Subject: Room-service delivery robot and its charging dock

Hello,

We run service fleets for city hotels. At night one porter covers the whole house, so we want a wheeled robot that carries room-service orders from the desk to the guest's door in a locked compartment, then returns to its own charging dock. We plan 3,000 sets a year as a middle-priced product.

It carries 10 kg in at least 25 litres. A box 220 mm wide and 250 mm high must go in, and the load floor should be at least 400 mm up. Guests stand close in front of it and unlock it on the robot. The door opens within 3 seconds, presses a trapped hand with no more than 60 N, and stays locked on the way. A litre of spilt soup must not reach anything electrical.

Crowded lifts limit it to 570 mm long, 540 mm wide and 1 m high. Robot and dock together weigh at most 55 kg. It runs at 1 m/s in clear corridors, on carpet and stone, climbs 1:12 ramps and crosses 10 mm lift sills. There are people, luggage and open stairs around it. A push at the top of a fifth of its own weight should not tip it. One press on an emergency stop must halt wheels and door.

It works eight hours on a charge and recharges itself within six. Our navigation software parks it within 10 mm each way. The dock stands against a wall beside a 230 V socket, at most 450 mm wide, 200 mm deep and 400 mm high. Our technicians must be able to change the battery on site without taking covers off.

Our manufacturing partner works with the usual trade suppliers: machining, casting, sheet metal, welding, plastics and rubber, printing, finishing and electronics assembly. Motors, sensors and computers can be bought in.

Regards,
Fleet Operations

## Design

**What the hotel asks of the machine**

I take 45 kg for the robot and 2.5 kg for the dock, so the laden robot weighs 55 kg, or 540 N. A 1:12 ramp needs 45 N, and carpet at 3% adds 16 N. A fifth of the empty weight is 88 N, pushed at the top. A high load floor and a short base work against that push, so everything heavy goes low.

**Stacking the robot**

The base holds wheels, battery and drive. Above it is a 29 mm slot for the lidar, then the body with the compartment, and a touch computer in the head where the guest unlocks the door. A lidar on the head would look over suitcases. One in the base's front would be blind behind. In the slot it sees all round except for four supports, which hide about 30 degrees together. Two of these are fins that point roughly at the lidar, and the cables rise inside them.

**Keeping five wheels on the floor**

Two driven wheels near the middle let it turn on the spot. Drive wheels sprung between fixed castors would gain no grip when 10 kg goes in. I use two rockers instead, each with a drive wheel 48 mm behind its pivot and a castor ahead. With one castor on the door side, the chassis stands on three points. A second door-side castor would steady it sideways, but one support would then lift on uneven floor.

Driving face first, the rocker's castor touches 52 mm ahead of the pivot. Of about 185 N on each pivot the tyre takes 52%. The spring adds 37 N × 75 / 100 mm = 28 N, which makes about 124 N. The ramp then needs a grip of 61 / 248 = 0.25, and a little more as weight moves to the rear. The pivot is only 40 mm above the floor, so braking shifts little load. Two polyurethane stops limit the swing to 7.25 degrees each way.

**Drive torque and the rocker's pin**

Each wheel needs 61 N × 0.0825 m / 2 = 2.5 N m. A 6.5 inch hub motor gives 5 N m rated and turns 116 rpm at 1 m/s, so no reducer is needed. Gearmotors on the wheels' axis would lie level with the chassis plate and cut deep into it just ahead of the battery.

The 16 mm pivot pin is checked with half the laden weight, doubled for a bump, at the tyre: 540 N × 40 mm = 21.6 N m. The arm's stop adds 350 N × 37 mm = 13 N m at right angles, which makes 25 N m. The pin's drilled 12 mm spigot has a section modulus of 157 mm³, so it sees 160 MPa. Bright-drawn 11SMnPb30 yields at about 375 MPa, but the screw's preload, the sharp shoulder and fatigue still have to be added.

**A door that stays inside the outline**

A hinged leaf would sweep some 300 mm into the guest. A curved leaf that slides round the compartment never leaves the body, at the price of a round compartment. The polycarbonate leaf stands on a ring of glass-filled PBT, which hardly swells in damp air. Four grooved rollers carry the ring. Two acetal ones beside the pinion place it, and two soft ones press it against them.

The ring's rack has a 180 mm pitch radius and a 20-tooth pinion, which gives 18:1. Turning 2 kg at that radius up to speed in 0.3 s takes about 0.2 N m, plus the drag of the seals. The worm gearmotor gives 5.5 N m rated at the door and locks without power. A current limit holds the peak to 7 N m.

**Soup, and where it goes**

The load stands in a closed tub with no hole in its floor. The hood above is sealed to it. Drips at the door run off the ring into a gutter and through a hose to the floor.

**Seeing stairs and people**

Cliff sensors look 40 degrees ahead and meet the floor about 115 mm before the leading castors. From 0.5 m/s, braking at 2.2 m/s² takes 57 mm, plus 25 mm for 50 ms of delay. At 1 m/s it takes 227 mm before any delay, so that speed is allowed only over floor that the depth camera in the brow has seen. The hollow rubber bumper gives 7 mm and senses touches at low speed. Stopping from 1 m/s within it would take 71 m/s².

**Frame and covers at 3,000 a year**

The frame is laser-cut sheet, with turned pillars and sawn profile between the decks. It needs no costly tools. The chassis is 4 mm steel. At its narrowest, beside the battery, the door-side castor puts 170 N × 209 mm on 277 mm³, or 128 MPa. Doubled for a bump, that would pass the yield of the plate alone. The deck on its pillars shares the load. How much has to be worked out, and the plate stiffened there if it isn't enough, before the test.

The covers are injection moulded. Thermoforming would leave every opening of the body to be trimmed, and its 216 loudspeaker holes to be drilled. The body shell is one 3.5 mm PC-ABS moulding that leans 2.7 degrees for release. Its four lower screws are driven from the lidar slot, out of sight.

**Power and docking**

A 25.6 V, 20 Ah pack holds 512 Wh, which is 9.3 hours at 55 W. Two 40 mm contacts under the face side meet sprung plungers on the dock. Each has a flat 30 mm across. The contacts are dead off the dock, and the dock switches on only when a magnet in the robot closes its reed sensor. The charger's steel foot is earthed.

**Bought parts and wiring**

Hub motors, servo drive, castors, door motor, battery, charger, computers and sensors are bought. Body and base are linked by one harness, one network cable and the drain hose. The head's cables climb the two long uprights on the face side, 215 mm from the door's axis, while the door ring reaches 194 mm.

**Building and servicing it**

Rockers, base pan, electronics and deck go on to the chassis, then the base shell. The body frame is built on the bench with door ring and tub, and bolted to four posts. Hood, head and door follow, and the body shell is lowered over them. The battery goes in last, from below: six screws and two plugs.

**Check against the brief**

- Size: met, 518 × 486 × 870 mm of 570 × 540 × 1000, or 895 mm high with the stop button on the head. Dock: met, 380 mm wide over the cord's bend protector, 152 deep, 348 high, of 450, 200 and 400.
- Mass: to be weighed. The estimate is 47.5 kg, and the dock may come out nearer 4 kg than 2.5. The 55 kg limit then leaves 6 kg for the brakes, rollers and door release still to come.
- Load: met for 28 litres (25 asked), a load floor at 477 mm (400), and a mouth still 247 mm wide (220) at the height of the box's top. The 10 kg is to be tested.
- Door: 125 degrees at 53 degrees a second is 2.4 s, or 2.7 s of the 3 s with 0.3 s each to start and stop, met. Force is 7 N m / 0.151 m = 46 N of the 60 N at the curled top, the worst place, met by the current limit. The first impact is to be tested. Staying locked: not shown. Only the worm holds the door, and what pull it, the pinion and the ring's teeth bear has to be worked out. Freeing a caught hand: missed. There is no hand release, so a dead robot keeps its order, and could hold a caught hand. The drive needs one that frees the hand yet leaves a shut door locked, and how it tells the two apart without power has to be worked out.
- Spill: met on the level, 1.2 litres above the mat for the one spilt. On a ramp, or with a large box standing in the tub, some may run over the rim to the gutter, so that is to be tested.
- Speed and ramp: met by motor rating for driving, 5 N m for the 2.5 needed, missed for standing on a ramp. There is no holding brake, so without power it creeps down. Each hub motor needs a spring-applied one of at least 45 N × 0.0825 m / 2 = 1.9 N m, with a hand release. Where the brake sits, how it is wired and how a hand reaches its release have to be worked out.
- Sills: to be tested. I expect a face-first creep over 10 mm to need a grip of about 0.6, which a polished floor may not give. It must take sills with a run-up at 0.5 m/s, whose 55 kg × (0.5 m/s)² / 2 = 6.9 J exceed the 540 N × 10 mm = 5.4 J that lift all of it.
- Stairs: to be tested. Braking at 2.2 m/s² needs a grip of 121 N / 248 N = 0.49, which polished stone may not give. The speed near stairs must follow from the grip measured.
- People and luggage: not shown. From 0.5 m/s the robot runs on 82 mm after a touch, and the bumper gives 7, so a lower speed close to people and the force of a touch have to be worked out.
- Push: missed. Forward, with the castors trailing from a face-first drive, it tips about them at 441 N × 140 / 870 mm = 71 N at best, and I expect about 60 N. Sideways I expect about 65 N. The full 570 mm of length would give only 84 N. Two rollers guard the door-side corners; nothing guards the front. Rollers must guard every side, 88 N × 895 mm / 441 N = 179 mm from the centre of gravity plus its shift until they touch, with the stop button as the new top. Their height and place have to be worked out with ramps, sills, the dock's foot and the 570 × 540 mm allowed.
- Emergency stop: missed for the door, to be tested for the wheels. The wheels brake at once and closing is barred, but the door may back open for about a second before power drops. The button is only 149 mm up. It must move to the head, beside the screen, and also halt an opening door at once. The door then no longer backs off a caught hand, so the hand release has to free it. Under the head's top the 30 mm deep switch would end 7 mm above the top plate, too close for its plugs, so the room there and the wires' way up from the base have to be worked out.
- Running time: to be tested. It is 9.3 hours at 55 W, but the holding brakes draw power whenever it drives, and only 512 Wh / 8 h - 55 W = 9 W on average is left for them. Charging: 20 Ah / 5 A is 4 hours plus the taper, met within 6 if the parked robot itself draws less than 1 A. Its computers, lidar and cameras take 27 W / 25.6 V = 1.05 A, so some must sleep there.
- Docking: met for the contacts. An error of 10 mm both ways is 14 mm, within the flat's 15, and the ramp round the flat still touches the plunger a few millimetres further out. Whether the magnet still closes the reed sensor there is to be tested.
- Battery change: missed until there is a stand. No cover comes off, but the robot must be raised or laid down. At 45 kg that needs a stand that tilts and holds it. Where it takes hold of the robot, and how it leaves the battery's way out free, have to be worked out.
- Cost: not costed. The body shell's melt flows about 650 mm, 186 times its wall, so that tool needs a flow study first.

**Still to do**

1. Draw the changes named above; the model that follows has none of them yet.
2. Release it only once all of them, the stand too, are ready, the cost and the other open points are settled, and the tests named above are passed.

design.py (build123d, millimetres) builds the pieces and their assembly, and ends with product, the parts list, where each made piece names the folder of its shop programs. Its other words: bodies: what moves as one, the first standing still; joins: how the copies of a body hold; joints: a tree, each at 0 in the pose drawn; stops: copies that meet at the end of a range; couples: gears, screws, belts and cables; followers: pushed along until they touch; rolls: how it runs on the floor; springs: their two ends; order: each copy with the way it comes from, and how far; show: about six seconds of the product at work; along: threaded on before the wire is fixed; carries: the load of its use; yearly: how many are made in a year; spec: the ratings, loads, sizes and flows of such a product; drives: what moves each axis; tools: tool points with their payload; harnesses: wires and cables with their ends, holds and runs, cut to length. Part 1 of 4:

FILE: design.py
"""Hotel delivery robot on its charging dock. The door looks toward -X, the face panel and the dock lie at +X."""

import functools
import math

from build123d import *


# Plan of all covers: four flat arcs joined by corner arcs, at the foot of the base shell
HALF_LENGTH = 250
HALF_WIDTH = 234
SIDE_R = 410
CORNER_R = 115
WALL = 3
SEAM_GAP = 0.2
GLUE_FILM = 0.05
COVE = 1.25  # inside corners between moulded walls
RIB_COVE = 0.8  # roots of ribs and collars
SEAT_COVE = 0.5  # corners that a washer or a cover's edge lies close to
ARCH_LEAN = 3  # sides of openings in upright walls, along which the halves of a mould shut on each other
EDGE_BREAK = 0.3  # on cut plates that a hand can reach
GATE_RELIEF = 10  # room for the vestige of a neighbour's gate
CLEARANCE = {3: 3.4, 4: 4.5, 5: 5.5, 6: 6.6}  # ISO 273 medium
CLINCH_HOLE = {3: 4.2, 4: 5.4}
STANDOFF_HOLE = {3: 4.2, 4: 7.1}
COUNTERSINK_D = 9  # ISO 10642 M4
WELL_D = 13
WELL_WASHER = (12, 1)  # 11 MPa on the floor of a well at 0.8 N m
WELL_WALL = 2.5
WELL_HOLE = 5.2  # takes up the shrinkage scatter of a large cover

# Base pan and bumper
PAN_Z = 45
PAN_RIM_Z = 82  # the rim stands 1 mm off the chassis's edge, which takes a hard blow
PAN_INSET = 3
DRAIN_D = 8
DRAIN_X = 100
BUMPER_Z = 49
BUMPER_WALL = 2
NOSE_OUT = 9  # the hollow nose gives 7 mm, and no hard piece lies within that
NOSE_Z = 73
STRIP_Z = (68, 77)  # the safety edge, between the nose and the pan's wall
STRIP_LEAD_Y = 24
SKID_AT = (-178, 139)
SKID_ANGLE = 30
SKID_TIP_Z = 24
SKID_ROLLER = (28, 4.2, 5)
SKID_AXLE_Z = 30
SKID_PIN = (4, 14)
SKID_PIN_HOLE = 3.9
PAN_WELLS = [(x, s * y) for x, y in ((-195, 110), (-72, 200), (70, 40), (142, 186), (218, 64)) for s in (1, -1)]
PAN_WAYS = [((-47, 125), (153, 207), 14), ((67, 125), (58, 150), 5), ((55, 125), (135, 175), 5)]  # x, y and radius, for wheel, fork and arm

# Base shell
BASE_RIM_Z = PAN_RIM_Z + 1  # clear of the bumper
BASE_FOOT_Z = 82
BASE_EDGE_Z = 229
BASE_LEAN = 3
SLOT_FLOOR_Z = 243
SLOT_FLOOR_INSET = 20
SLOT_ROOF_Z = 272
SHELL_WELLS = [(x, s * y) for x, y in ((-174, 120), (-78, 174), (10, 180), (188, 60)) for s in (1, -1)] + [(0, 0)]
FIN_AT = (-120, 148)
FIN_LENGTH = 76
FIN_WIDTH = 28
FIN_ANGLE = 29  # the fins point at the lidar
ROUND_POSTS = [(143, 158), (143, -158)]
SLEEVE_D = 24
STOP_Z = 149
STOP_CUP_D = 60
STOP_SEAT_X = -224  # the head lies 10 mm behind the bumper's nose, with 10 mm all round it for the fingers that twist it free
STOP_HOLE = 22.3  # IEC 60947-5-1 panel hole
STOP_KEY = (3.2, 24.1)  # IEC 60947-5-1 notch: its width, and the size across hole and notch
STOP_HEAD_D = 35
STOP_DEPTH = 30
SONAR_Z = 202
SONAR_D = 16
SONAR_PITCH = 30
SONAR_RECESS = 28
SONAR_FLARE = 35
SONAR_SEAT_X = -231.5
SONAR_SCREW_PITCH = 56
POWER_Z = 164
POWER_D = 38
POWER_THREAD = 30
POWER_FLAT = 0.5
POWER_STROKE = 2

# Body
BODY_EDGE_Z = 287
BODY_INSET = 18
BODY_LEAN = 2.7
BODY_WALL = 3.5
SLOT_ROOF_INSET = 30
SEAM_Z = 303
SHOULDER_Z = 862
SHOULDER_R = 36
SILL_Z = 474
MOUTH = (-1, 150, SILL_Z, 46, 1, 60)  # side, half width, lower edge, corner radius, splay, inner end
FACE_NOTCH_X = 172
FACE_NOTCH = (1, 69, 630, 18, 0.6, FACE_NOTCH_X)
GLUE_FLANGE = 12
FLANGE_END_X = -125  # the surround's flange ends blunt in the shell's corners: here at its top
FLANGE_END_LEAN = 8.5
JAMB_BACK = [(-135, SILL_Z), (-106, 723), (-101.5, SHOULDER_Z)]  # along this line the jambs end blunt beside the door
SIDE_GATE_ANGLE = 100  # the shell's gates on the arcs of its left and right sides
GATE_GAP = 0.8  # between those gates and the body pan, within the groove of the seam
BAND_Z = 350
BAND_COLUMNS = 43
BAND_PITCH = 6.3
BAND_ROW = 5.5
BAND_HOLE = 3
EYE_Z = 786
EYE_D = 38
EYE_BORE = 20
EYE_T = 1.5
VISOR_Z = 828
VISOR_LIP_Z = 851
VISOR_X = 229
VISOR_WIDTH = 141
VISOR_SCREWS = [(160, 50), (160, -50)]

# Four lugs in the corners of the body shell are screwed to ears of the body floor, slantwise from the lidar slot
EAR_ANGLES = (52, 137, -137, -52)
EAR_R = 63
EAR_BEND = 40
EAR = (20, 20)
EAR_SCREW = 12
EAR_RELIEF = 3
SHELL_LUG = (24, 30)  # width and height
SHELL_LUG_BOSS = 11

# Head and door, on one upright axis
DRUM_X = -20
TOP_Z = 870
HEAD_R = 172
HEAD_Z = 841
HEAD_OPENING_R = 162
GLASS = (136, 216, 1.5)
SCREEN = (104, 164)  # 7 inch
HEAD_BOSSES = [(x, y) for x in (52, -52) for y in (96, -96)]
LIGHT_HALF_ANGLE = 70
LIGHT_BOARD_HALF_ANGLE = 64
LIGHT_BOARD_R = (149, 167)
LIGHT_SCREW_R = 155
LIGHT_SCREW_ANGLES = (126, 180, 234)
LIGHT_PLUG_ANGLE = 120
LIGHT_FLANGE = 2
DOOR_R = 184
DOOR_WALL = 3.5
DOOR_HALF_ANGLE = 64
DOOR_EDGE_DRAFT = 0.6
DOOR_CURL_Z = 805
DOOR_CURL_R = 22
DOOR_CURL_ANGLE = 75
DOOR_GAP = 3
DOOR_LIP = (335, 5, 3)
DOOR_TRAVEL = 125
DOOR_SCREW_R = 189.5
DOOR_SCREW_ANGLES = (132, 164, 196, 228)
SILL_COVER_ANGLE = 52  # its middle while the door is shut
SILL_COVER_HALF_ANGLE = 60
SILL_COVER_R = (171, 184.3)  # 2 mm from tray and sill
SILL_COVER_Z = (477, 475.5)  # it falls toward the sill
SILL_SCREW_PITCH = 37  # degrees

# Door drive
MODULE = 1
RING_TEETH = 360
PINION_TEETH = 20
BACKLASH = 0.3  # bears 0.4 mm of run-out between the ring's teeth and its track
RING_Z = 458
RING_WEB = 3.6
RING_BORE_R = 166
RING_R = 194
RING_DAM = (171.5, 2, 5)  # inner radius, width and height
RING_DRIP = (192, 3, 6)  # radius, depth, and the degrees by which it ends short of the pinion
RACK_WIDTH = 8
PINION_X = DRUM_X + MODULE * (RING_TEETH + PINION_TEETH) / 2
PINION_Z = 443.5
PINION_HUB = 5
PINION_HUB_D = 16
PINION_BORE = 8.02
MOTOR_SHAFT = 8
MOTOR_FLAT = 7
MOTOR_HOLES = [(x, y) for x in (-35, 13) for y in (15, -15)]
ROLLER_GROOVE_D = 26
ROLLER_SPACER = (12, 5, 12.5)  # tapped M5, so that roller, screw and spacer go in as one stud
ROLLER_FLANGE = 4
ROLLER_DATUM = 5.1  # the two rollers beside the pinion stand in close holes, and place the ring
ROLLER_PRELOAD = 0.3  # the other two have soft tyres, which are set so far into the track and keep it on the first two
SETTING = 3  # the slots of the soft rollers set their preload, and the motor's set the mesh
LUG_R = 188
LUG_D = 10
LUG_Z = 446
LUG_ANGLE = 180 - DOOR_TRAVEL / 2
BUFFER_D = 15
BUFFER_R = 191  # 2.5 mm clear of the rack's teeth
HALL_REACH = 16

# Compartment
TRAY_Z = 472
TRAY_R = 174.5
TRAY_RIM_Z = 500
TRAY_LEDGE_Z = 491  # the hood stands here in a bead of sealant; the tub below holds 1.3 litres
TUB_R = 169
TUB_COVE = 8
TRAY_BOSS_R = 100
TRAY_SPACER = (10, 5.3, 20)
HOOD_R = 170
HOOD_LEAN = 1.8
HOOD_TOP_Z = 819
HOOD_EDGE_R = 22
HOOD_MOUTH = (138, 790)
HOOD_BOSS_R = 130
HOOD_VENT = 4.5
DRIVER_HOLE = 10
MAT_T = 2
BRUSH_ENDS = ((502, 55.5), (790, 61))  # height, and angle from the middle of the mouth
BRUSH_WIDTH = 5
GUTTER_R = (186.5, 196.5)
GUTTER_HALF_ANGLE = 57
GUTTER_WALL = 1.5
GUTTER_Z = 430  # its underside, in the middle
GUTTER_FALL = 2  # degrees, toward the spout
GUTTER_TAB = 2
GUTTER_SCREW_R = 176
GUTTER_SCREW_ANGLES = (150, 180, 210)
SPOUT_ANGLE = 126
SPOUT_Z = 411
HOSE = (8, 6)
HOSE_AT = (-75, 135)  # where it passes chassis and pan

# Frame
CHASSIS_Z = 79
CHASSIS_T = 4
CHASSIS_TOP = CHASSIS_Z + CHASSIS_T
PLATE_T = 2.5
DECK_Z = 225
DECK_TOP = DECK_Z + PLATE_T
FLOOR_Z = 281
FLOOR_TOP = FLOOR_Z + PLATE_T
CARGO_Z = 440
CARGO_TOP = CARGO_Z + PLATE_T
VISOR_STAND = 28
ROOF_Z = SHOULDER_Z - BODY_WALL - VISOR_STAND
ROOF_TOP = ROOF_Z + PLATE_T
HEAD_PILOT_Z = ROOF_TOP + 10
PILLAR_D = 16
PILLAR_LENGTH = DECK_Z - CHASSIS_TOP
POST_LENGTH = FLOOR_Z - DECK_TOP
TAP_DEPTH = 16
PILOT_DEPTH = 20
PILLARS = [(x, s * y) for x, y in ((-110, 186), (194, 146)) for s in (1, -1)]
UPRIGHT = 20
SHORT_UPRIGHTS = [(x, s * y) for x, y in ((-150, 112), (110, 140)) for s in (1, -1)]
LONG_UPRIGHTS = [(161, 117), (161, -117)]
GROMMET_HOLE = 25
GROMMET_WALL = 2.5
CARGO_GROMMETS = [(186, 82), (186, -82)]
ROOF_GROMMETS = [(162, 84), (162, -84)]

# Running gear
WHEEL_D = 165  # 6.5 inch hub motor
WHEEL_WIDTH = 45
TRACK = 360
AXLE_X = 40
AXLE_Z = WHEEL_D / 2
AXLE_D = 16
AXLE_FLATS = 13
AXLE_STUB = 20
CASTORS = [(-167, 0), (162, 116), (162, -116)]  # the two in the corners of the face side
CASTOR_D = 60
CASTOR_TRAIL = 22
CASTOR_LIP_Z = 22  # the hood's leading edge, high enough that the tread meets a threshold first
CASTOR_WAY = 118
CASTOR_STEM = 15  # M10
WELD_NUT = (17, 8, 12.5)  # DIN 929 M10: flats, height and hole

# Suspension: each arm is a rocker that shares its side's load between the hub motor and a castor. Its pivot lies low,
# so that driving and braking shift little of that load
PIVOT_X = 88
PIVOT_Z = 40
ARM_Y = 144
ARM_T = 8
ARM_INSIDE = ARM_Y - ARM_T / 2
ARM_SWING = 7.25  # each way: the wheel stands 12 mm above or below its castor
AXLE_BOSS = 19
PIVOT_BOSS = 15
ARM_NOSE = 18
CASTOR_SEAT = 24
BUSH = (18, 24, 5)  # outside, flange, and length under the flange
BUSH_FLANGE = 1
END_PLAY = 0.2
PIN_D = 16
PIN_PLAY = 0.05
PIN_LENGTH = 78
PIN_SPIGOT = (12, 7)
CLIP = (23, 1.3)  # DIN 6799 size 12
CLIP_GROOVE = (12, 1.4)
FORK_T = 4
FORK_WIDTH = 72
FORK_LENGTH = 42
FORK_SETBACK = 4
FORK_Y = ARM_INSIDE - END_PLAY - BUSH_FLANGE - FORK_WIDTH / 2
BRACKET_HOLES = [(-11, 10), (-11, -10)]  # from the middle of the fork
FORK_HOLES = [*BRACKET_HOLES, (13, 0)]
CLIP_REACH = FORK_WIDTH + 2 * (BUSH_FLANGE + END_PLAY)
SPRING_Z = PIVOT_Z + 75
SEAT = 36
SEAT_T = 5
SEAT_HOLE = 16
SPRING_X = PIVOT_X + SEAT_T / 2
SPRING_D = 28
SPRING_WIRE = 2.25
SPRING_COILS = 5
SPRING_FITTED = 45
SPRING_FREE = 57  # moves 28 N from the castor to the tyre, and still presses at full droop
BUMP_D = 22
BUMP_GAP = 11  # between the seat and each of its stops
CAP_FLANGE = 4
CAP_NOSE = SPRING_FITTED - BUMP_GAP
DROOP_BORE = 11.6  # grips the post
DROOP_LENGTH = 18
SPRING_POST_D = 12
SPRING_POST_X = SPRING_X - SEAT_T - BUMP_GAP - DROOP_LENGTH
SPRING_POST_LENGTH = SPRING_X + SPRING_FITTED + CAP_FLANGE - SPRING_POST_X
BRACKET_WIDTH = 40
CAP_WASHER = (25, 6.4, 2)
# Bays of the chassis, by x, y and radius: for wheel, arm, castor seat, axle nut and motor cable
CHASSIS_BAYS = [((-52, 131), (153, 250), 5), ((10, 131), (137, 170), 5), ((120, 182), (137, 153), 3), ((141, 182), (101, 150), 3),
                ((17, 62), (126, 150), 5), ((28, 51), (104, 150), 5)]

# Electrics
SHEET_T = 1.5
BOARD_T = 1.6
BOARD_STAND = 10
BATTERY = (126, 150, 170)  # it stands on a tray that is screwed under the chassis, and comes out downward
BATTERY_X = -41
BATTERY_PLAY = 1.5
BATTERY_TRAY_T = 2
BATTERY_Z = PAN_Z + BATTERY_TRAY_T
BATTERY_TRAY_X = BATTERY_X + 10  # it runs on under the plugs
BATTERY_TRAY_LENGTH = 150
BATTERY_FLANGE = 21
BATTERY_SCREW_Y = 89
BATTERY_SCREWS = [(x, s * BATTERY_SCREW_Y) for x in (64, 0, -64) for s in (1, -1)]
STRAP_SCREWS = [(x, s * BATTERY_SCREW_Y) for x in (40, -40) for s in (1, -1)]
BATTERY_GROMMET = (58, 0)
PAD = (40, 140)
PAD_T = 5
PAD_SQUEEZE = 1.5
STRAP_WIDTH = 120
BAY_X = 140
DRIVE = (96, 130, 31)
DRIVE_HOLES = [(x, y) for x in (24, -24) for y in (70, -70)]
SHELF_HEIGHT = 44
SHELF_HOLES = [(x, y) for x in (28, -28) for y in (93.5, -93.5)]
BASE_BOARD = (110, 160)
BASE_BOARD_HOLES = [(x, y) for x in (48, -48) for y in (73, 0, -73)]
BASE_BOARD_Z = CHASSIS_TOP + SHELF_HEIGHT + BOARD_STAND
BODY_BOARD = (100, 80)
BODY_BOARD_X = 20
BODY_BOARD_HOLES = [(x, y) for x in (44, -44) for y in (34, -34)]
BODY_BOARD_Z = FLOOR_Z + BOARD_STAND
COMPUTER = (80, 40, 66)
COMPUTER_AT = (-143, 132)
COMPUTER_HOLES = [(x, y) for x in (28, -28) for y in (25, -25)]
BREAKER_AT = (-78, -150)
BREAKER = (30, 16, 38)
BREAKER_NECK = (12, 7)
BREAKER_STROKE = 3
CLIFF_SENSORS = [(x, s * y) for x, y in ((190, 118), (-198, 72)) for s in (1, -1)]
CLIFF_SLANT = 40  # each beam meets the floor 115 mm ahead of the castor that leads
CLIFF_PITCH = 26
LIDAR_X = 105
LIDAR_D = 70
LIDAR_HOLES = [(x, y) for x in (28, -28) for y in (28, -28)]
CONTACT_X = 220
CONTACTS = [(CONTACT_X, 32), (CONTACT_X, -32)]
CONTACT_D = 40
CONTACT_RAMP = (5, 3)
DOCKING_MAGNET = (15, 5)
CONTACT_T = 4
CONTACT_STUD = 16
CONTACT_RELIEF = (3.8, 2)
SPEAKER_X = 208
SPEAKER_PITCH = 33
SPEAKER_FEET = [(-26, 18), (-26, -18)]
DEPTH_CAMERA = (12, 70, 18)
DEPTH_LENS = (211, 0, 845)
DEPTH_TILT = 45  # with a field of 58 degrees it sees the floor from 0.2 to 2.9 m before the bumper
DEPTH_SCREW_PITCH = 9
DEPTH_BRACKET_X = 187
DEPTH_BRACKET_HOLES = [(DEPTH_BRACKET_X, 22.5), (DEPTH_BRACKET_X, -22.5)]
EYE_BRACKET_X = 176
EYE_BRACKET_HOLES = [(164, 22.5), (164, -22.5)]
EYE_SCREW_PITCH = 20
SCREEN_T = 20
SCREEN_Z = TOP_Z - GLASS[2] - SCREEN_T

# Dock
DOCK_X = 315
DOCK_WIDTH = 348
DOCK_DEPTH = 84
DOCK_TOP_Z = 346
DOCK_RIM = 1.5
DOCK_DRAFT = 0.6
WAIST_Z = (131, 149)
WAIST_INSET = 5
FOOT_Z = 4
FOOT_T = 4
FOOT_TOP = FOOT_Z + FOOT_T
FOOT_FRONT_X = 220
TOE_Z = 12
TOE_SLOPE = 7
WAIST_WEB_Z = FOOT_TOP + PILLAR_LENGTH
TARGET = (226, 318)  # width and upper edge of the recess that the lidar docks on
TARGET_WINDOW = (50, 70)  # through two of them the lidar sees 70 mm deeper, and the charger's warm air leaves
TARGET_WINDOW_Y = 45
VENT = (24, 3)
VENT_PITCH = 7
VENT_ROWS = (49, 98)
DOCK_STOP = 15  # the bumper meets two buffers 3 mm past the middle of the contacts
DOCK_STOP_Y = 60
DOCK_BOARD = (48, 46)
DOCK_BOARD_Y = 134
DOCK_BOARD_HOLES = [(x, y) for x in (19.5, -19.5) for y in (18.5, -18.5)]
DOCK_PILLARS = [(0, 100), (0, -100)]
DOCK_TOP_SCREWS = [(0, 60), (0, -60)]
DOCK_PADS = [(x, y) for x in (-75, 22) for y in (135, -135)]
CHARGER = (56, 140, 44)
CHARGER_HOLES = [(x, y) for x in (18, -18) for y in (76, -76)]
BLOCK_X = 239
BLOCK = (66, 104, 25)
BLOCK_SCREWS = [(12, 38), (12, -38)]
LEAD_ARCH_Z = FOOT_TOP + 14  # the leads pass under it from the block into the skirt
PLUNGER_D = 12
PLUNGER_STROKE = 5  # half of it is taken up under the robot, which gives 6 N
REED = (24, 14, 6)
REED_X = CONTACT_X + 16  # the magnet stops over its near end
EARTH_STUDS = [(22, -120), (-22, -120)]  # the cord's, and the one that bonds the charger's case
DOCK_LIGHT = (6, 276, 3.5)
DOCK_LIGHT_X = 10.5
DOCK_LIGHT_PLUG_Y = 131
CORD_Z = 77
CORD_THREAD = 12  # M12 x 1.5 cable gland
CORD_FLAT = 1.2

ABOVE = (Align.CENTER, Align.CENTER, Align.MIN)
BELOW = (Align.CENTER, Align.CENTER, Align.MAX)
SIDES = (1, -1)
DIAGONALS = (45, 135, 225, 315)


def slope(degrees):
    return math.tan(math.radians(degrees))


def polar(radius, degrees, x=0, y=0):
    return x + radius * math.cos(math.radians(degrees)), y + radius * math.sin(math.radians(degrees))


def shifted(points, dx, dy=0):
    return [(x + dx, y + dy) for x, y in points]


def both_sides(x, y):
    return [(x, y), (x, -y)]


FIN_POSTS = both_sides(*polar(-(FIN_LENGTH - FIN_WIDTH) / 2, -FIN_ANGLE, *FIN_AT))
RISERS = both_sides(*polar((FIN_LENGTH - FIN_WIDTH) / 2 - 2, -FIN_ANGLE, *FIN_AT))
POSTS = FIN_POSTS + ROUND_POSTS
FORKS = both_sides(PIVOT_X - FORK_SETBACK, FORK_Y)
BRACKET_SCREWS = [point for fork in FORKS for point in shifted(BRACKET_HOLES, *fork)]
FORK_SCREWS = [point for fork in FORKS for point in shifted(FORK_HOLES, *fork)]
CLIFF_SCREWS = [(x, y + s * CLIFF_PITCH / 2) for x, y in CLIFF_SENSORS for s in SIDES]
CLIFF_WINDOWS = [(x + math.copysign((CHASSIS_Z - PAN_Z - 4) * slope(CLIFF_SLANT), x), y) for x, y in CLIFF_SENSORS]
SKID_PLACES = [Location((SKID_AT[0], s * SKID_AT[1]), (0, 0, -s * SKID_ANGLE)) for s in SIDES]
SKID_AXLES = [place * Location((0, 0, SKID_AXLE_Z), (-90 * s, 0, 0)) for place, s in zip(SKID_PLACES, SIDES)]
SPEAKER_FOOT_SCREWS = [(s * (SPEAKER_X + x), y) for s in SIDES for x, y in SPEAKER_FEET]
HARD_ANGLES, SOFT_ANGLES = DIAGONALS[::3], DIAGONALS[1:3]
HARD_ROLLERS = [polar(RING_BORE_R - ROLLER_GROOVE_D / 2, a, DRUM_X) for a in HARD_ANGLES]
SOFT_ROLLERS = [polar(RING_BORE_R - ROLLER_GROOVE_D / 2 + ROLLER_PRELOAD, a, DRUM_X) for a in SOFT_ANGLES]
ROLLERS = HARD_ROLLERS + SOFT_ROLLERS
TRAY_BOSSES = [polar(TRAY_BOSS_R, a) for a in DIAGONALS]
HOOD_BOSSES = [polar(HOOD_BOSS_R, a) for a in DIAGONALS]
DOOR_SCREWS = [polar(DOOR_SCREW_R, a) for a in DOOR_SCREW_ANGLES]
SILL_SCREWS = [polar(DOOR_SCREW_R, SILL_COVER_ANGLE + k * SILL_SCREW_PITCH) for k in (-1, 0, 1)]
GUTTER_TOP = CARGO_TOP + GUTTER_TAB
GUTTER_SCREWS = [polar(GUTTER_SCREW_R, a) for a in GUTTER_SCREW_ANGLES]
SPOUT_AT = polar(sum(GUTTER_R) / 2, SPOUT_ANGLE)
LIGHT_SCREWS = [polar(LIGHT_SCREW_R, a) for a in LIGHT_SCREW_ANGLES]
HALL_SENSORS = both_sides(*polar(LUG_R, LUG_ANGLE, DRUM_X))
HALL_SCREWS = both_sides(*polar(LUG_R - HALL_REACH, LUG_ANGLE, DRUM_X))
BUFFER_LEAD = math.degrees(math.acos((LUG_R ** 2 + BUFFER_R ** 2 - (LUG_D + BUFFER_D) ** 2 / 4) / (2 * LUG_R * BUFFER_R)))
BUFFERS = both_sides(*polar(BUFFER_R, LUG_ANGLE - BUFFER_LEAD, DRUM_X))
DEPTH_PLACE = Location(DEPTH_LENS, (0, DEPTH_TILT, 0))
DEPTH_TAPS = [(-DEPTH_CAMERA[0] / 2, s * DEPTH_SCREW_PITCH / 2) for s in SIDES]
DEPTH_SCREWS = [(DEPTH_PLACE * Pos(x, 0, z)).position for x, z in DEPTH_TAPS]


# Bodies and features that several pieces share


def pan_inset(z):
    return PAN_INSET + (PAN_RIM_Z - z) * slope(1)


def base_inset(z):
    return (z - BASE_FOOT_Z) * slope(BASE_LEAN)


def body_inset(z):
    return BODY_INSET + (z - BODY_EDGE_Z) * slope(BODY_LEAN)


def door_radius(z):
    return DOOR_R - (z - RING_Z - RING_WEB) * slope(BODY_LEAN)


def hood_radius(z):
    return HOOD_R - (z - TRAY_Z - WALL) * slope(HOOD_LEAN)


def wall_plane(inset, z, lean):
    """Tangent to a leaning cover in the middle of its face side; Z points outward."""
    return Plane((HALF_LENGTH - inset, 0, z), x_dir=(0, 1, 0), z_dir=(1, 0, slope(lean)))


POWER_SEAT = wall_plane(base_inset(POWER_Z), POWER_Z, BASE_LEAN).offset(-POWER_FLAT)
POWER_PANEL = WALL + 0.1
EYE_SEAT = wall_plane(body_inset(EYE_Z), EYE_Z, BODY_LEAN).offset(-EYE_T)
FLANGE_END = Plane((FLANGE_END_X, 0, DOOR_CURL_Z), z_dir=(-1, 0, slope(FLANGE_END_LEAN)))
GATE_INSET = body_inset(SEAM_Z) + BODY_WALL / 2
SHELL_GATES = [(HALF_LENGTH - GATE_INSET, 0), *both_sides(*polar(SIDE_R - GATE_INSET, SIDE_GATE_ANGLE, 0, HALF_WIDTH - SIDE_R))]


def arc_centres(z=0):
    """Centres of the plan's arcs at +X, at +Y and in the corner between them, and the way into that corner."""
    end, side = Vector(HALF_LENGTH - SIDE_R, 0, z), Vector(0, HALF_WIDTH - SIDE_R, z)
    across = (side - end).normalized().rotate(Axis.Z, 90)
    return end, side, (end + side) / 2 + across * math.sqrt((SIDE_R - CORNER_R) ** 2 - (side - end).length ** 2 / 4), across


CORNER = arc_centres()[2]
EAR_PLACES = [Location([math.copysign(c, way) for c, way in zip(CORNER, polar(1, a))], (0, 0, a)) for a in EAR_ANGLES]
EAR_SEAT = Location((EAR_R, 0, FLOOR_Z), (0, -EAR_BEND, 0)) * Pos(EAR_SCREW, 0)
EAR_SETBACK = 2 * PLATE_T * slope(EAR_BEND / 2)
SHELL_LUG_SEAT = EAR_SEAT * Pos(0, 0, PLATE_T)


def plan(inset, z=0):
    """The rounded square of the covers, drawn in by inset."""
    end, side, corner, across = arc_centres(z)
    a, m, b = (corner + way.normalized() * (CORNER_R - inset) for way in (corner - end, across, corner - side))
    half = [(HALF_LENGTH - inset, 0), (a.X, a.Y), (m.X, m.Y), (b.X, b.Y), (0, HALF_WIDTH - inset), (-b.X, b.Y), (-m.X, m.Y), (-a.X, a.Y)]
    points = [(s * x, s * y, z) for s in SIDES for x, y in half]
    return Face(Wire([Edge.make_three_point_arc(points[k - 1], points[k], points[k + 1]) for k in range(0, 16, 2)]))


def hull(*rows):
    """A solid through plans at (z, inset)."""
    return Solid.make_loft([plan(inset, z).outer_wire() for z, inset in rows], ruled=True)


def as_splines(shape):
    """The same shape with free-form faces, on which long narrow strips of a cone stay true."""
    return shape.transform_geometry(Matrix())


def edges_at(builder, *heights):
    return [e for e in builder.edges() if any(abs((e @ 0).Z - z) + abs((e @ 0.5).Z - z) < 0.001 for z in heights)]


def roots_at(builder, z):
    """The edges round all that stands on a level face."""
    level = [f for f in builder.faces().filter_by(Plane.XY) if abs(f.center().Z - z) < 0.001]
    return ShapeList(e for f in level for wire in f.inner_wires() for e in wire.edges())


def plate_rims(builder):
    return [e for f in builder.faces().filter_by(Plane.XY) for e in f.outer_wire().edges()]


def peg(d, root_z, tip_z, draft=1):
    """A drafted round boss or core, d across at its root."""
    length = abs(tip_z - root_z)
    return Solid.make_cone(d / 2, d / 2 - length * slope(draft), length, Plane((0, 0, root_z), z_dir=(0, 0, tip_z - root_z)))


def oval(*rows):
    """A solid through slots at (z, length, width)."""
    with BuildPart() as body:
        for z, length, width in rows:
            with BuildSketch(Plane.XY.offset(z)):
                SlotOverall(length, width)
        loft(ruled=True)
    return body.part


def turned(*points, blends=()):
    """A solid of revolution about Z through (radius, z); blends are (corner's index, radius)."""
    with BuildPart() as body:
        with BuildSketch(Plane.XZ) as section:
            Polygon(*points, align=None)
            for index, radius in blends:
                fillet(section.vertices().sort_by_distance((*points[index], 0))[0], radius)
        revolve(axis=Axis.Z)
    return body.part


def well_body(mouth_z, seat_z, wall):
    """A screw well that stands on seat_z: its outside with wall, its hollow without."""
    floor_z = seat_z + math.copysign(WELL_WALL - wall, mouth_z - seat_z)
    r = WELL_D / 2 + wall
    return turned((0, floor_z), (r, floor_z), (r + abs(mouth_z - floor_z) * slope(1.5), mouth_z), (0, mouth_z), blends=((1, SEAT_COVE + wall),))


def screw_wells(points, skin_z, seat_z):
    """Sinks wells for M4 screws from a skin down to a plate."""
    inward = math.copysign(1, seat_z - skin_z)
    with Locations(*points):
        add(well_body(skin_z + inward, seat_z, WELL_WALL))
        add(well_body(skin_z - inward, seat_z, 0), mode=Mode.SUBTRACT)
        with Locations((0, 0, seat_z)):
            Cylinder(WELL_HOLE / 2, 3 * WELL_WALL, mode=Mode.SUBTRACT)


def pierce(points, d):
    with Locations(*points):
        Circle(d / 2, mode=Mode.SUBTRACT)


def slots(points, width, angle=0):
    with Locations(*points):
        SlotCenterToCenter(SETTING, width, rotation=angle, mode=Mode.SUBTRACT)


def bays(sizes, mode):
    """Rounded rectangles on both sides, each by its spans in x and y and its radius."""
    for (x0, x1), (y0, y1), radius in sizes:
        with Locations(*both_sides((x0 + x1) / 2, (y0 + y1) / 2)):
            RectangleRounded(x1 - x0, y1 - y0, radius, mode=mode)


def drafted_ends(middle, half_angle, z, draft, inset=0):
    """Trims a ring to an arc, which is half_angle to each side at z and narrows upward by draft."""
    for s in SIDES:
        end = Plane((0, 0, z), z_dir=(*polar(1, middle + s * (half_angle + 90)), slope(draft)))
        split(bisect_by=end.offset(-inset), keep=Keep.BOTTOM)


def sector(radius, half_angle):
    """A slice about -X, as a face."""
    rim = [polar(radius, 180 + k * half_angle) for k in (-1, 0, 1)]
    return Face(Wire([Edge.make_line((0, 0), rim[0]), Edge.make_three_point_arc(*rim), Edge.make_line(rim[2], (0, 0))]))


def folded(path, thickness, width):
    """A strip bent along path, the (x, z) corners of its middle plane, with inside radii of one thickness."""
    with BuildPart() as strip:
        with BuildSketch(Plane.XZ) as section:
            corners = [Vector(p) for p in path]
            normals = [(b - a).normalized().rotate(Axis.Z, 90) for a, b in zip(corners, corners[1:])]
            mitres = [normals[0], *(a + b for a, b in zip(normals, normals[1:])), normals[-1]]
            faces = {s: [c + m * s * thickness / 2 for c, m in zip(corners, mitres)] for s in SIDES}
            Polygon(*faces[-1], *faces[1][::-1], align=None)
            for k in range(1, len(corners) - 1):
                turn = normals[k - 1].cross(normals[k]).Z
                for s in SIDES:
                    fillet(section.vertices().sort_by_distance(faces[s][k])[0], thickness if s * turn > 0 else 2 * thickness)
        extrude(amount=width / 2, both=True)
    return strip.part


@functools.cache
def pan_form(wall):
    with BuildPart() as form:
        add(hull(*[(z, pan_inset(z) + wall) for z in (PAN_Z + wall, PAN_RIM_Z + wall)]))
        fillet(edges_at(form, PAN_Z + wall), 4 - wall)
    return form.part


def skids(wall):
    """The two fins that hold the anti-tip rollers under the door-side corners; with wall, their hollows, open below."""
    fin = oval((SKID_TIP_Z - wall / 5, 32 - 2 * wall, 11 - 2 * wall), (PAN_Z + 1 + wall, 62 - wall, 17 - 2 * wall))
    if not wall:
        fin = fin.fillet(1.5, fin.edges().group_by(Axis.Z)[0])
    return [place * fin for place in SKID_PLACES]


@functools.cache
def base_form(wall):
    rim_z, edge_z, top_z = BASE_RIM_Z - wall, BASE_EDGE_Z - 0.4 * wall, SLOT_FLOOR_Z - wall
    with BuildPart() as form:
        add(hull((rim_z, base_inset(rim_z) + wall), (edge_z, base_inset(edge_z) + wall), (top_z, SLOT_FLOOR_INSET + 0.45 * wall)))
        fillet(edges_at(form, edge_z, top_z), 6 - wall)
    return form.part


def post_sleeves(wall):
    """The sleeves that bridge the lidar slot; with wall, their hollows."""
    root_z, tip_z = SLOT_FLOOR_Z - 1 - 2 * wall, SLOT_ROOF_Z + wall
    taper = 2 * (tip_z - root_z) * slope(1)
    length, width = FIN_LENGTH - 2 * wall, FIN_WIDTH - 2 * wall
    fin = oval((root_z, length, width), (tip_z, length - taper, width - taper))
    fins = [Pos(FIN_AT[0], s * FIN_AT[1]) * Rot(0, 0, -s * FIN_ANGLE) * fin for s in SIDES]
    return fins + [Pos(x, y) * peg(SLEEVE_D - 2 * wall, root_z, tip_z) for x, y in ROUND_POSTS]


@functools.cache
def body_form(wall):
    with BuildPart() as form:
        add(hull(*[(z, body_inset(z) + wall) for z in (SEAM_Z - wall, SHOULDER_Z - wall)]))
        fillet(edges_at(form, SHOULDER_Z - wall), SHOULDER_R - wall)
    return form.part


@functools.cache
def opening(sizes, grow):
    """A U-shaped opening of the body, open at the top and drafted along X."""
    side, half_width, low_z, radius, splay, inner_x = sizes
    high_z = TOP_Z + 60
    with BuildPart() as cut:
        for x in (inner_x, HALF_LENGTH + 50):
            more = grow + (x - 200) * slope(0.6)
            low, high = half_width + more, half_width + more + (high_z - low_z + more) * slope(splay)
            with BuildSketch(Plane.YZ.offset(side * x)) as outline:
                Polygon((-low, low_z - more), (low, low_z - more), (high, high_z), (-high, high_z), align=None)
                fillet(outline.vertices().group_by(Axis.Y)[0], radius + more)
        loft(ruled=True)
    return cut.part


def glue_flange(sizes, top_z):
    """The lap behind the body shell by which a trim is bonded in its opening."""
    with BuildPart() as flange:
        add(opening(sizes, GLUE_FLANGE))
        add(opening(sizes, -2.2), mode=Mode.SUBTRACT)
        Box(800, 800, top_z, align=ABOVE, mode=Mode.INTERSECT)
        add(body_form(BODY_WALL), mode=Mode.INTERSECT)
        add(body_form(BODY_WALL + 2), mode=Mode.SUBTRACT)
    return flange.part


def door_room():
    """What the door and the head need of the body."""
    neck = HEAD_R + 2.5
    neck_z = RING_Z + (DOOR_R + DOOR_GAP - neck) / slope(BODY_LEAN)
    return Pos(DRUM_X, 0) * turned((0, CARGO_Z), (door_radius(CARGO_Z) + DOOR_GAP, CARGO_Z), (neck, neck_z), (neck, TOP_Z + 70), (0, TOP_Z + 70))


@functools.cache
def head_form(wall):
    low_z = HEAD_Z - abs(wall)
    return turned((0, low_z), (HEAD_R - wall, low_z), (HEAD_R - 1 - wall, HEAD_Z + 6 - 0.4 * wall),
                  (HEAD_R - 19 - 0.5 * wall, TOP_Z - wall), (0, TOP_Z - wall), blends=((2, 8 - wall), (3, 20 - wall)))


@functools.cache
def hood_form(wall):
    low_z, top_z = TRAY_LEDGE_Z - wall, HOOD_TOP_Z - wall
    low, top = (hood_radius(z) - wall for z in (low_z, top_z))
    return turned((0, low_z), (low, low_z), (top, top_z), (0, top_z), blends=((2, HOOD_EDGE_R - wall),))


def archway(half_width, low_z, top_z, radius):
    """An opening toward -X that is open at the bottom."""
    top = half_width - (top_z - low_z) * slope(ARCH_LEAN)
    with BuildPart() as cut:
        with BuildSketch(Plane.YZ) as outline:
            Polygon((-half_width, low_z), (half_width, low_z), (top, top_z), (-top, top_z), align=None)
            fillet(outline.vertices().group_by(Axis.Y)[-1], radius)
        extrude(amount=-HALF_LENGTH)
    return cut.part


def hood_mouth():
    return archway(HOOD_MOUTH[0], TRAY_Z, HOOD_MOUTH[1], 30)


def head_cable_way():
    return Rot(0, 0, 180) * archway(100, HEAD_Z - 1, HEAD_Z + 10, 5).moved(Pos(-110, 0))


def dock_form(low_z, top_z, inset, edge_r=0):
    """The dock's oval tower between two heights."""
    insets = ((low_z, inset), (top_z, inset + (top_z - low_z) * slope(DOCK_DRAFT)))
    with BuildPart() as form:
        add(oval(*[(z, DOCK_WIDTH - 2 * i, DOCK_DEPTH - 2 * i) for z, i in insets]), rotation=(0, 0, 90))
        if edge_r:
            fillet(edges_at(form, top_z), edge_r)
    return form.part


def target_window():
    return archway(TARGET[0] / 2, WAIST_Z[1] - 1, TARGET[1], 10)


def lead_arch():
    return archway(12, FOOT_TOP - 1, LEAD_ARCH_Z, 5)


def block_form(wall):
    length, width, height = BLOCK
    with BuildPart() as form:
        for z in (FOOT_TOP - wall, FOOT_TOP + height - wall):
            inset = wall + (z - FOOT_TOP) * slope(2)
            with BuildSketch(Plane.XY.offset(z)):
                RectangleRounded(length - 2 * inset, width - 2 * inset, 10 - inset)
        loft(ruled=True)
        fillet(edges_at(form, FOOT_TOP + height - wall), 4 - wall)
    return form.part


def gear_outline(teeth, numbers, phase=0):
    """Involute teeth of 20 degrees on their root circle."""
    pitch_r = MODULE * teeth / 2
    base_r, root_r, tip_r = pitch_r * math.cos(math.radians(20)), pitch_r - 1.25 * MODULE, pitch_r + MODULE

    def half_angle(r):
        pressure = math.acos(min(base_r / r, 1))
        thickness = math.pi * MODULE / 2 - BACKLASH / 2
        return math.degrees(thickness / 2 / pitch_r + slope(20) - math.radians(20) - math.tan(pressure) + pressure)

    start_r = max(root_r, base_r)
    middles = [phase + 360 * k / teeth for k in numbers]
    edges = []
    for middle, following in zip(middles, middles[1:] + [middles[0] + 360]):
        for s in SIDES:
            edges.append(Edge.make_three_point_arc(*[polar(r, middle + s * half_angle(r)) for r in (start_r, pitch_r, tip_r)]))
            if start_r > root_r:
                edges.append(Edge.make_line(*[polar(r, middle + s * half_angle(r)) for r in (root_r, start_r)]))
        edges.append(Edge.make_line(*[polar(tip_r, middle + s * half_angle(tip_r)) for s in SIDES]))
        gap = (middle + half_angle(root_r), (middle + following) / 2, following - half_angle(root_r))
        edges.append(Edge.make_three_point_arc(*[polar(root_r, a) for a in gap]))
    return Face(Wire(edges))


# Covers of the base


def lead_notch():
    """For the safety edge's lead. It leans 4 degrees all round, since the halves of the mould shut on each other here"""
    return Pos(HALF_LENGTH - 5, STRIP_LEAD_Y) * oval((STRIP_Z[0] + 2, 20, 6), (PAN_RIM_Z + 1, 21.8, 7.8))


def pan_moulding():
    with BuildPart() as pan:
        add(pan_form(0))
        add(skids(0))
        fillet(roots_at(pan, PAN_Z), COVE)
        add(pan_form(WALL), mode=Mode.SUBTRACT)
        add(skids(WELL_WALL), mode=Mode.SUBTRACT)
        screw_wells(PAN_WELLS, PAN_Z, CHASSIS_Z)
        fillet(roots_at(pan, PAN_Z + WALL), COVE)
        with Locations((CONTACT_X, 0)):  # seat of the docking magnet
            add(peg(DOCKING_MAGNET[0] + 4, PAN_Z + WALL, PAN_Z + 2 * WALL))
            add(peg(DOCKING_MAGNET[0] + 0.3, PAN_Z + 2 * WALL, PAN_Z + WALL), mode=Mode.SUBTRACT)
        with BuildSketch(Plane.XY.offset(PAN_Z - 1)):  # ways for running gear, battery, cliff sensors, contacts, main switch and hose
            bays(PAN_WAYS, Mode.ADD)
            with Locations((BATTERY_TRAY_X - 2, 0)):
                RectangleRounded(BATTERY_TRAY_LENGTH + 8, 2 * BATTERY_TRAY_PATH[-1][0] + 3, 4)
            for points, d in ((CASTORS, CASTOR_WAY), (CLIFF_WINDOWS, 16), (CONTACTS, CLEARANCE[5]), ([BREAKER_AT], BREAKER_NECK[0] + 0.3),
                              ([HOSE_AT], HOSE[0] + 3)):
                with Locations(*points):
                    Circle(d / 2)
        extrude(amount=WALL + 2, mode=Mode.SUBTRACT)
        add(lead_notch(), mode=Mode.SUBTRACT)
    return pan.part


def make_base_pan():
    with BuildPart() as pan:
        add(pan_moulding())
        with Locations(*SKID_AXLES):
            Cylinder(SKID_PIN_HOLE / 2, SKID_PIN[1] + 4, mode=Mode.SUBTRACT)
        with Locations((DRAIN_X, 0)):
            Hole(DRAIN_D / 2)
    return pan.part


def bumper_hollow():
    return hull((BUMPER_Z + 4, 1), (NOSE_Z, 1.1 * BUMPER_WALL - NOSE_OUT), (PAN_RIM_Z - BUMPER_WALL, -1.1))


def pan_wall():
    return hull(*[(z, pan_inset(z)) for z in (PAN_Z, BASE_RIM_Z)])


def make_bumper_ring():
    with BuildPart() as ring:
        add(hull((BUMPER_Z, 0.5), (NOSE_Z, -NOSE_OUT), (PAN_RIM_Z, -2)))
        add(bumper_hollow(), mode=Mode.SUBTRACT)
        add(pan_wall(), mode=Mode.SUBTRACT)
    return ring.part


@functools.cache
def base_room():
    """The hollow of the base shell, with a flat for the power button's nut."""
    with BuildPart() as room:
        add(base_form(WALL))
        split(bisect_by=POWER_SEAT.offset(-POWER_PANEL), keep=Keep.BOTTOM)
        add(post_sleeves(WELL_WALL))
    return room.part


def make_base_shell():
    with BuildPart() as shell:
        add(base_form(0))
        add(post_sleeves(0))
        fillet(roots_at(shell, SLOT_FLOOR_Z), COVE)
        add(base_room(), mode=Mode.SUBTRACT)
        screw_wells(SHELL_WELLS, SLOT_FLOOR_Z, DECK_TOP)
        roots = roots_at(shell, SLOT_FLOOR_Z - WALL)
        fillet([roots.sort_by_distance((*well, SLOT_FLOOR_Z))[0] for well in SHELL_WELLS], COVE)
        with Locations((LIDAR_X, 0)):
            add(peg(LIDAR_D + 3, SLOT_FLOOR_Z + 1, SLOT_FLOOR_Z - WALL - 1), mode=Mode.SUBTRACT)
        with BuildSketch(Plane.YZ.offset(-HALF_LENGTH)):
            with Locations((0, STOP_Z)):
                Circle(STOP_CUP_D / 2 + 2 * SEAM_GAP)
        extrude(amount=14, mode=Mode.SUBTRACT)
        for depth in (0, 14):  # flared recess of the sonar
            with BuildSketch(Plane.YZ.offset(depth - HALF_LENGTH)):
                with Locations((0, SONAR_Z)):
                    SlotCenterToCenter(SONAR_PITCH, SONAR_RECESS + 2 * (10 - depth) * slope(SONAR_FLARE))
        loft(ruled=True, mode=Mode.SUBTRACT)
        with Locations(POWER_SEAT):
            Cylinder(POWER_D / 2 + 0.5, 2, align=ABOVE, mode=Mode.SUBTRACT)
            add(peg(POWER_THREAD + 1, 1, -POWER_PANEL - 1, BASE_LEAN + 1), mode=Mode.SUBTRACT)
    return shell.part


def stop_cup(wall):
    """The flared recess that guards the stop button; with wall, its hollow."""
    axis = Plane((0, 0, STOP_Z), x_dir=(0, 1, 0), z_dir=(1, 0, 0))
    r, floor_x = STOP_CUP_D / 2 - wall, STOP_SEAT_X + WELL_WALL - wall
    return axis * turned((0, -HALF_LENGTH), (r, -HALF_LENGTH), (r - wall / 10, 12.5 - wall / 2 - HALF_LENGTH),
                         (r - 0.2 - wall / 10, floor_x - 9.5 + wall / 2), (r - 7, floor_x), (0, floor_x),
                         blends=[(k, COVE + WELL_WALL - wall) for k in (3, 4)])


def make_sensor_panel():
    with BuildPart() as panel:
        with BuildSketch(Plane.YZ.offset(-HALF_LENGTH)):
            with Locations((0, STOP_Z + 17)):
                RectangleRounded(76, 112, 10)
        extrude(amount=30)
        add(base_form(WALL + WELL_WALL), mode=Mode.SUBTRACT)
        with Locations(Plane.YZ.offset(SONAR_SEAT_X)):  # bosses of the sonar
            with Locations(*[(s * SONAR_SCREW_PITCH / 2, SONAR_Z) for s in SIDES]):
                add(peg(5, 0, -10, -1))
                add(peg(1.8, 0, -6.2, 0.5), mode=Mode.SUBTRACT)
            with Locations(*[(s * SONAR_PITCH / 2, SONAR_Z) for s in SIDES]):
                Cylinder(SONAR_D / 2 + SEAM_GAP, 40, mode=Mode.SUBTRACT)
        add(base_form(WALL + GLUE_FILM), mode=Mode.INTERSECT)
        add(stop_cup(0))
        front, back = Wire.combine(panel.edges(Select.NEW)).sort_by(Axis.X)
        fillet(back.edges(), COVE)
        fillet(front.edges(), SEAT_COVE)
        add(base_form(0), mode=Mode.INTERSECT)
        add(stop_cup(WELL_WALL), mode=Mode.SUBTRACT)
        with Locations((STOP_SEAT_X, 0, STOP_Z)):
            Cylinder(STOP_HOLE / 2, 10, rotation=(0, 90, 0), mode=Mode.SUBTRACT)
            Box(10, STOP_KEY[0], STOP_KEY[1] - STOP_HOLE / 2, align=ABOVE, mode=Mode.SUBTRACT)
    return panel.part

# Covers of the body


def body_pan_room():
    lip = body_inset(SEAM_Z) + 2.7
    floor_z, edge_z = SLOT_ROOF_Z + WALL, BODY_EDGE_Z + 0.2
    with BuildPart() as room:
        add(hull((floor_z, SLOT_ROOF_INSET + 1.4), (edge_z, lip + 0.2), (SEAM_Z + 1, lip)))
        fillet(edges_at(room, floor_z, edge_z), 2)
    return room.part


def lug_screw_ways():
    """Where the shell's screws and their driver pass the underside of the body pan"""
    way = Pos(CORNER_R - SLOT_ROOF_INSET - 2, 0) * oval((SLOT_ROOF_Z - 1, 14, 11), (BODY_EDGE_Z, 12, 9))  # leans 3.5 degrees
    return [place * way for place in EAR_PLACES]


def make_body_pan():
    rib_top = SEAM_Z + 12
    with BuildPart() as ribs:  # they centre the body shell
        add(hull((SLOT_ROOF_Z + 1.5, SLOT_ROOF_INSET + 0.6), (BODY_EDGE_Z, BODY_INSET + 2), (SEAM_Z - 3, BODY_INSET + 2.5),
                 (SEAM_Z, body_inset(SEAM_Z) + BODY_WALL + 0.7), (rib_top, body_inset(rib_top) + BODY_WALL + 1.6)))
        add(hull((SLOT_ROOF_Z, SLOT_ROOF_INSET + 0.2), (rib_top + 1, SLOT_ROOF_INSET - 0.6)), mode=Mode.SUBTRACT)
        blade = oval((SLOT_ROOF_Z, 600, 2.2), (rib_top + 1, 600, 1.4))
        add(blade.fuse(*[Rot(0, 0, a) * blade for a in (24, 62, 90, 118, 156)]), mode=Mode.INTERSECT)
    with BuildPart() as pan:
        add(hull((SLOT_ROOF_Z, SLOT_ROOF_INSET), (BODY_EDGE_Z, BODY_INSET), (SEAM_Z - 1, body_inset(SEAM_Z - 1)), (SEAM_Z - SEAM_GAP, body_inset(SEAM_Z) + 1)))
        add(body_pan_room(), mode=Mode.SUBTRACT)
        with Locations(*SHELL_GATES):  # dips in the rim
            add(peg(GATE_RELIEF, SEAM_Z - GATE_GAP, SEAM_Z, -45), mode=Mode.SUBTRACT)
        add(ribs.part)
        with Locations(*POSTS):  # collars under the body floor
            add(peg(PILLAR_D + 5, SLOT_ROOF_Z + 1, FLOOR_Z))
            add(peg(PILLAR_D + 1, FLOOR_Z + 1, SLOT_ROOF_Z - 1), mode=Mode.SUBTRACT)
        fillet(roots_at(pan, SLOT_ROOF_Z + WALL), RIB_COVE)
        with Locations(*RISERS):
            add(peg(22, FLOOR_Z, SLOT_ROOF_Z - 1), mode=Mode.SUBTRACT)
        add(lug_screw_ways(), mode=Mode.SUBTRACT)
    return pan.part


@functools.cache
def body_room():
    """The hollow of the body shell, with room for the head's rim."""
    with BuildPart() as room:
        add(body_form(BODY_WALL))
        with Locations((DRUM_X, 0)):
            add(turned((0, HEAD_Z), (HEAD_R + 2, HEAD_Z), (HEAD_R + 1, HEAD_Z + 6), (HEAD_OPENING_R + 1.5, SHOULDER_Z - 3),
                       (HEAD_OPENING_R, TOP_Z), (0, TOP_Z)))
    return room.part


def make_body_shell():
    middle = BAND_COLUMNS // 2
    band = [((c - middle) * BAND_PITCH, BAND_Z + r * BAND_ROW) for c in range(BAND_COLUMNS) for r in range(-2, 3) if (c + r) % 2 == 0]
    with BuildPart() as shell:
        add(body_form(0))
        add(body_room(), mode=Mode.SUBTRACT)
        add(opening(MOUTH, 0), mode=Mode.SUBTRACT)
        add(opening(FACE_NOTCH, 0), mode=Mode.SUBTRACT)
        with Locations(*[(s * (HALF_LENGTH - 35), y, z) for y, z in band for s in SIDES]):  # perforated bands before both loudspeakers
            Cylinder(BAND_HOLE / 2, 40, rotation=(0, 90, 0), mode=Mode.SUBTRACT)
        with Locations(*VISOR_SCREWS):
            add(peg(CLEARANCE[4] + 0.2, SHOULDER_Z + 1, SHOULDER_Z - BODY_WALL - 1), mode=Mode.SUBTRACT)
    return shell.part


def shell_corner(wall):
    """The hollow of a corner of the body shell, drawn in by wall, as it lies to a lug."""
    low, high = ((CORNER_R - body_inset(z) - BODY_WALL - wall, z) for z in (SLOT_FLOOR_Z - 50, CARGO_Z))
    return SHELL_LUG_SEAT.inverse() * Rot(0, 0, 180) * turned((0, low[1]), low, high, (0, high[1]))


def make_shell_lug():
    """A scoop that stands on an ear of the body floor; its back is solvent-bonded in the shell."""
    width, height = SHELL_LUG
    taper = height * slope(0.75)
    with BuildPart() as hollow:
        with BuildSketch(Plane.YZ):
            half = width / 2 - WELL_WALL
            Polygon((-half, WELL_WALL), (half, WELL_WALL), (half + taper, height + 1), (-half - taper, height + 1), align=None)
        extrude(amount=2 * height, both=True)
        add(shell_corner(WELL_WALL), mode=Mode.INTERSECT)
        fillet([e for e in hollow.edges() if e.center().Z < height and e.center().X > -height], COVE)
    with BuildPart() as lug:
        with BuildSketch(Plane.XZ):
            Polygon((-6, 0), (2 * height, 0), (2 * height, height), (height + 6, height), (-5.8, 4), align=None)
        extrude(amount=width, both=True)
        with BuildSketch(Plane.YZ):
            Polygon((-width / 2, 0), (width / 2, 0), (width / 2 - taper, height), (taper - width / 2, height), align=None)
        extrude(amount=2 * height, both=True, mode=Mode.INTERSECT)
        add(shell_corner(0), mode=Mode.INTERSECT)
        add(hollow.part, mode=Mode.SUBTRACT)
        add(peg(8.8, 1, SHELL_LUG_BOSS))
        fillet(roots_at(lug, WELL_WALL), RIB_COVE)
        add(peg(3.4, 0, SHELL_LUG_BOSS, 0.55), mode=Mode.SUBTRACT)
    return lug.part


def make_door_surround():
    with BuildPart() as flange:
        add(glue_flange(MOUTH, DOOR_CURL_Z))
        split(bisect_by=FLANGE_END)
    with BuildPart() as surround:
        add(opening(MOUTH, -SEAM_GAP))
        add(opening(MOUTH, -SEAM_GAP - BODY_WALL), mode=Mode.SUBTRACT)
        add(body_form(0), mode=Mode.INTERSECT)
        add(door_room(), mode=Mode.SUBTRACT)
        with BuildSketch(Plane.XZ):
            Polygon((0, SILL_Z), (0, SHOULDER_Z), *JAMB_BACK[::-1], align=None)
        extrude(amount=HALF_WIDTH, both=True, mode=Mode.SUBTRACT)
        add(flange.part)
    return as_splines(surround.part)


def make_face_panel():
    with BuildPart() as panel:
        add(opening(FACE_NOTCH, -SEAM_GAP))
        Box(800, 800, VISOR_Z - 0.5, align=ABOVE, mode=Mode.INTERSECT)
        add(body_form(0), mode=Mode.INTERSECT)
        add(body_form(BODY_WALL), mode=Mode.SUBTRACT)
        add(glue_flange(FACE_NOTCH, DOOR_CURL_Z + 15))
        with Locations(EYE_SEAT):
            add(peg(EYE_D + 0.4, 0, 4, -4), mode=Mode.SUBTRACT)
            add(peg(EYE_BORE, 1, -4, 4), mode=Mode.SUBTRACT)
    return panel.part


def make_eye_ring():
    with BuildPart() as ring:
        with BuildSketch():
            Circle(EYE_D / 2)
            Circle(EYE_BORE / 2, mode=Mode.SUBTRACT)
        extrude(amount=EYE_T)
    return ring.part


@functools.cache
def visor_form(wall):
    """A brow whose underside slopes back to the face panel: the depth camera's window."""
    lip_z, top_z = VISOR_LIP_Z + 0.4 * wall, SHOULDER_Z + WALL - wall
    rows = ((VISOR_Z - wall / 3, HALF_LENGTH - body_inset(VISOR_Z) - 1.7 * wall, 4), (lip_z, VISOR_X - wall, 14), (top_z, VISOR_X - 2 - wall, 14))
    back, front = ((x, VISOR_WIDTH / 2 - wall - (x - FACE_NOTCH_X) * slope(0.7)) for x in (100 - wall, HALF_LENGTH))
    with BuildPart() as form:
        for z, x, radius in rows:
            with BuildSketch(Plane.XY.offset(z)) as outline:
                with Locations(Location((x - SIDE_R, 0), 180)):
                    Circle(SIDE_R)
                Polygon(*both_sides(*back), *both_sides(*front)[::-1], align=None, mode=Mode.INTERSECT)
                fillet(outline.vertices().group_by(Axis.X)[-1], radius - wall)
        loft(ruled=True)
        fillet([e for e in edges_at(form, top_z) if e.center().X > VISOR_X - 100], 4 - wall)
        if wall:
            fillet([e for e in edges_at(form, lip_z) if e.center().X > VISOR_X - 100], COVE)
    return form.part


def visor_relief():
    """Where the visor passes the top plate, lies on the roof of the body shell and meets the head."""
    with BuildPart() as relief:
        with BuildSketch(Plane.XZ):
            Polygon((0, VISOR_Z - 1), (FACE_NOTCH_X + 23, VISOR_Z - 1), (FACE_NOTCH_X + 22, ROOF_TOP + 2), (FACE_NOTCH_X + 1, ROOF_TOP + 5),
                    (FACE_NOTCH_X + 0.4, SHOULDER_Z), (0, SHOULDER_Z), align=None)
        extrude(amount=VISOR_WIDTH, both=True)
        with Locations((DRUM_X, 0)):
            add(peg(2 * HEAD_OPENING_R, SHOULDER_Z - 1, TOP_Z + 80, 0.5))
    return relief.part


def visor_moulding():
    with BuildPart() as visor:
        add(visor_form(0))
        add(visor_form(WALL), mode=Mode.SUBTRACT)
        add(visor_relief(), mode=Mode.SUBTRACT)
    return visor.part


def make_visor():
    with BuildPart() as visor:
        add(visor_moulding())
        with Locations(*[(x, y, SHOULDER_Z + WALL) for x, y in VISOR_SCREWS]):
            Hole(CLEARANCE[4] / 2, 2 * WALL)
    return visor.part


# Head


def make_head_cap():
    seat_z = TOP_Z - GLASS[2]
    with BuildPart() as cap:
        add(head_form(0))
        add(head_form(BODY_WALL), mode=Mode.SUBTRACT)
        with BuildSketch(Plane.XY.offset(seat_z)):  # bed of the glass
            RectangleRounded(GLASS[0] + 1.2, GLASS[1] + 1.2, 12.6)
        extrude(amount=2 * WALL, mode=Mode.SUBTRACT)
        with BuildSketch(Plane.XY.offset(seat_z)):
            RectangleRounded(SCREEN[0] + 2, SCREEN[1] + 2, 4)
        extrude(amount=-WALL, mode=Mode.SUBTRACT)
        add(head_cable_way(), mode=Mode.SUBTRACT)
        with Locations(*HEAD_BOSSES):  # cored from both ends; the glass hides the upper hole
            add(peg(10, seat_z - 1, ROOF_TOP, 0.6))
            add(peg(3.4, ROOF_TOP, HEAD_PILOT_Z, 0.55), mode=Mode.SUBTRACT)
            add(peg(5.6, TOP_Z, HEAD_PILOT_Z), mode=Mode.SUBTRACT)
    return cap.part


def make_light_guide():
    inner, height = LIGHT_BOARD_R[0] - 1, HEAD_Z - ROOF_TOP - SEAM_GAP
    with BuildPart() as guide:
        with BuildSketch(Plane.XZ.rotated((0, 0, 180 - LIGHT_HALF_ANGLE))) as section:
            root = (HEAD_R - 2.8, LIGHT_FLANGE)
            Polygon((inner, 0), (HEAD_R, 0), (HEAD_R - 0.2, height), (HEAD_R - 2.6, height), root, (inner + 0.1, LIGHT_FLANGE), align=None)
            fillet(section.vertices().sort_by_distance((*root, 0))[0], COVE)
        revolve(axis=Axis.Z, revolution_arc=2 * LIGHT_HALF_ANGLE)
        with Locations(*LIGHT_SCREWS):
            Hole(CLEARANCE[3] / 2)
        with Locations(polar(LIGHT_SCREW_R, LIGHT_PLUG_ANGLE)):  # room for the socket's pins
            Hole(3.5)
    return guide.part
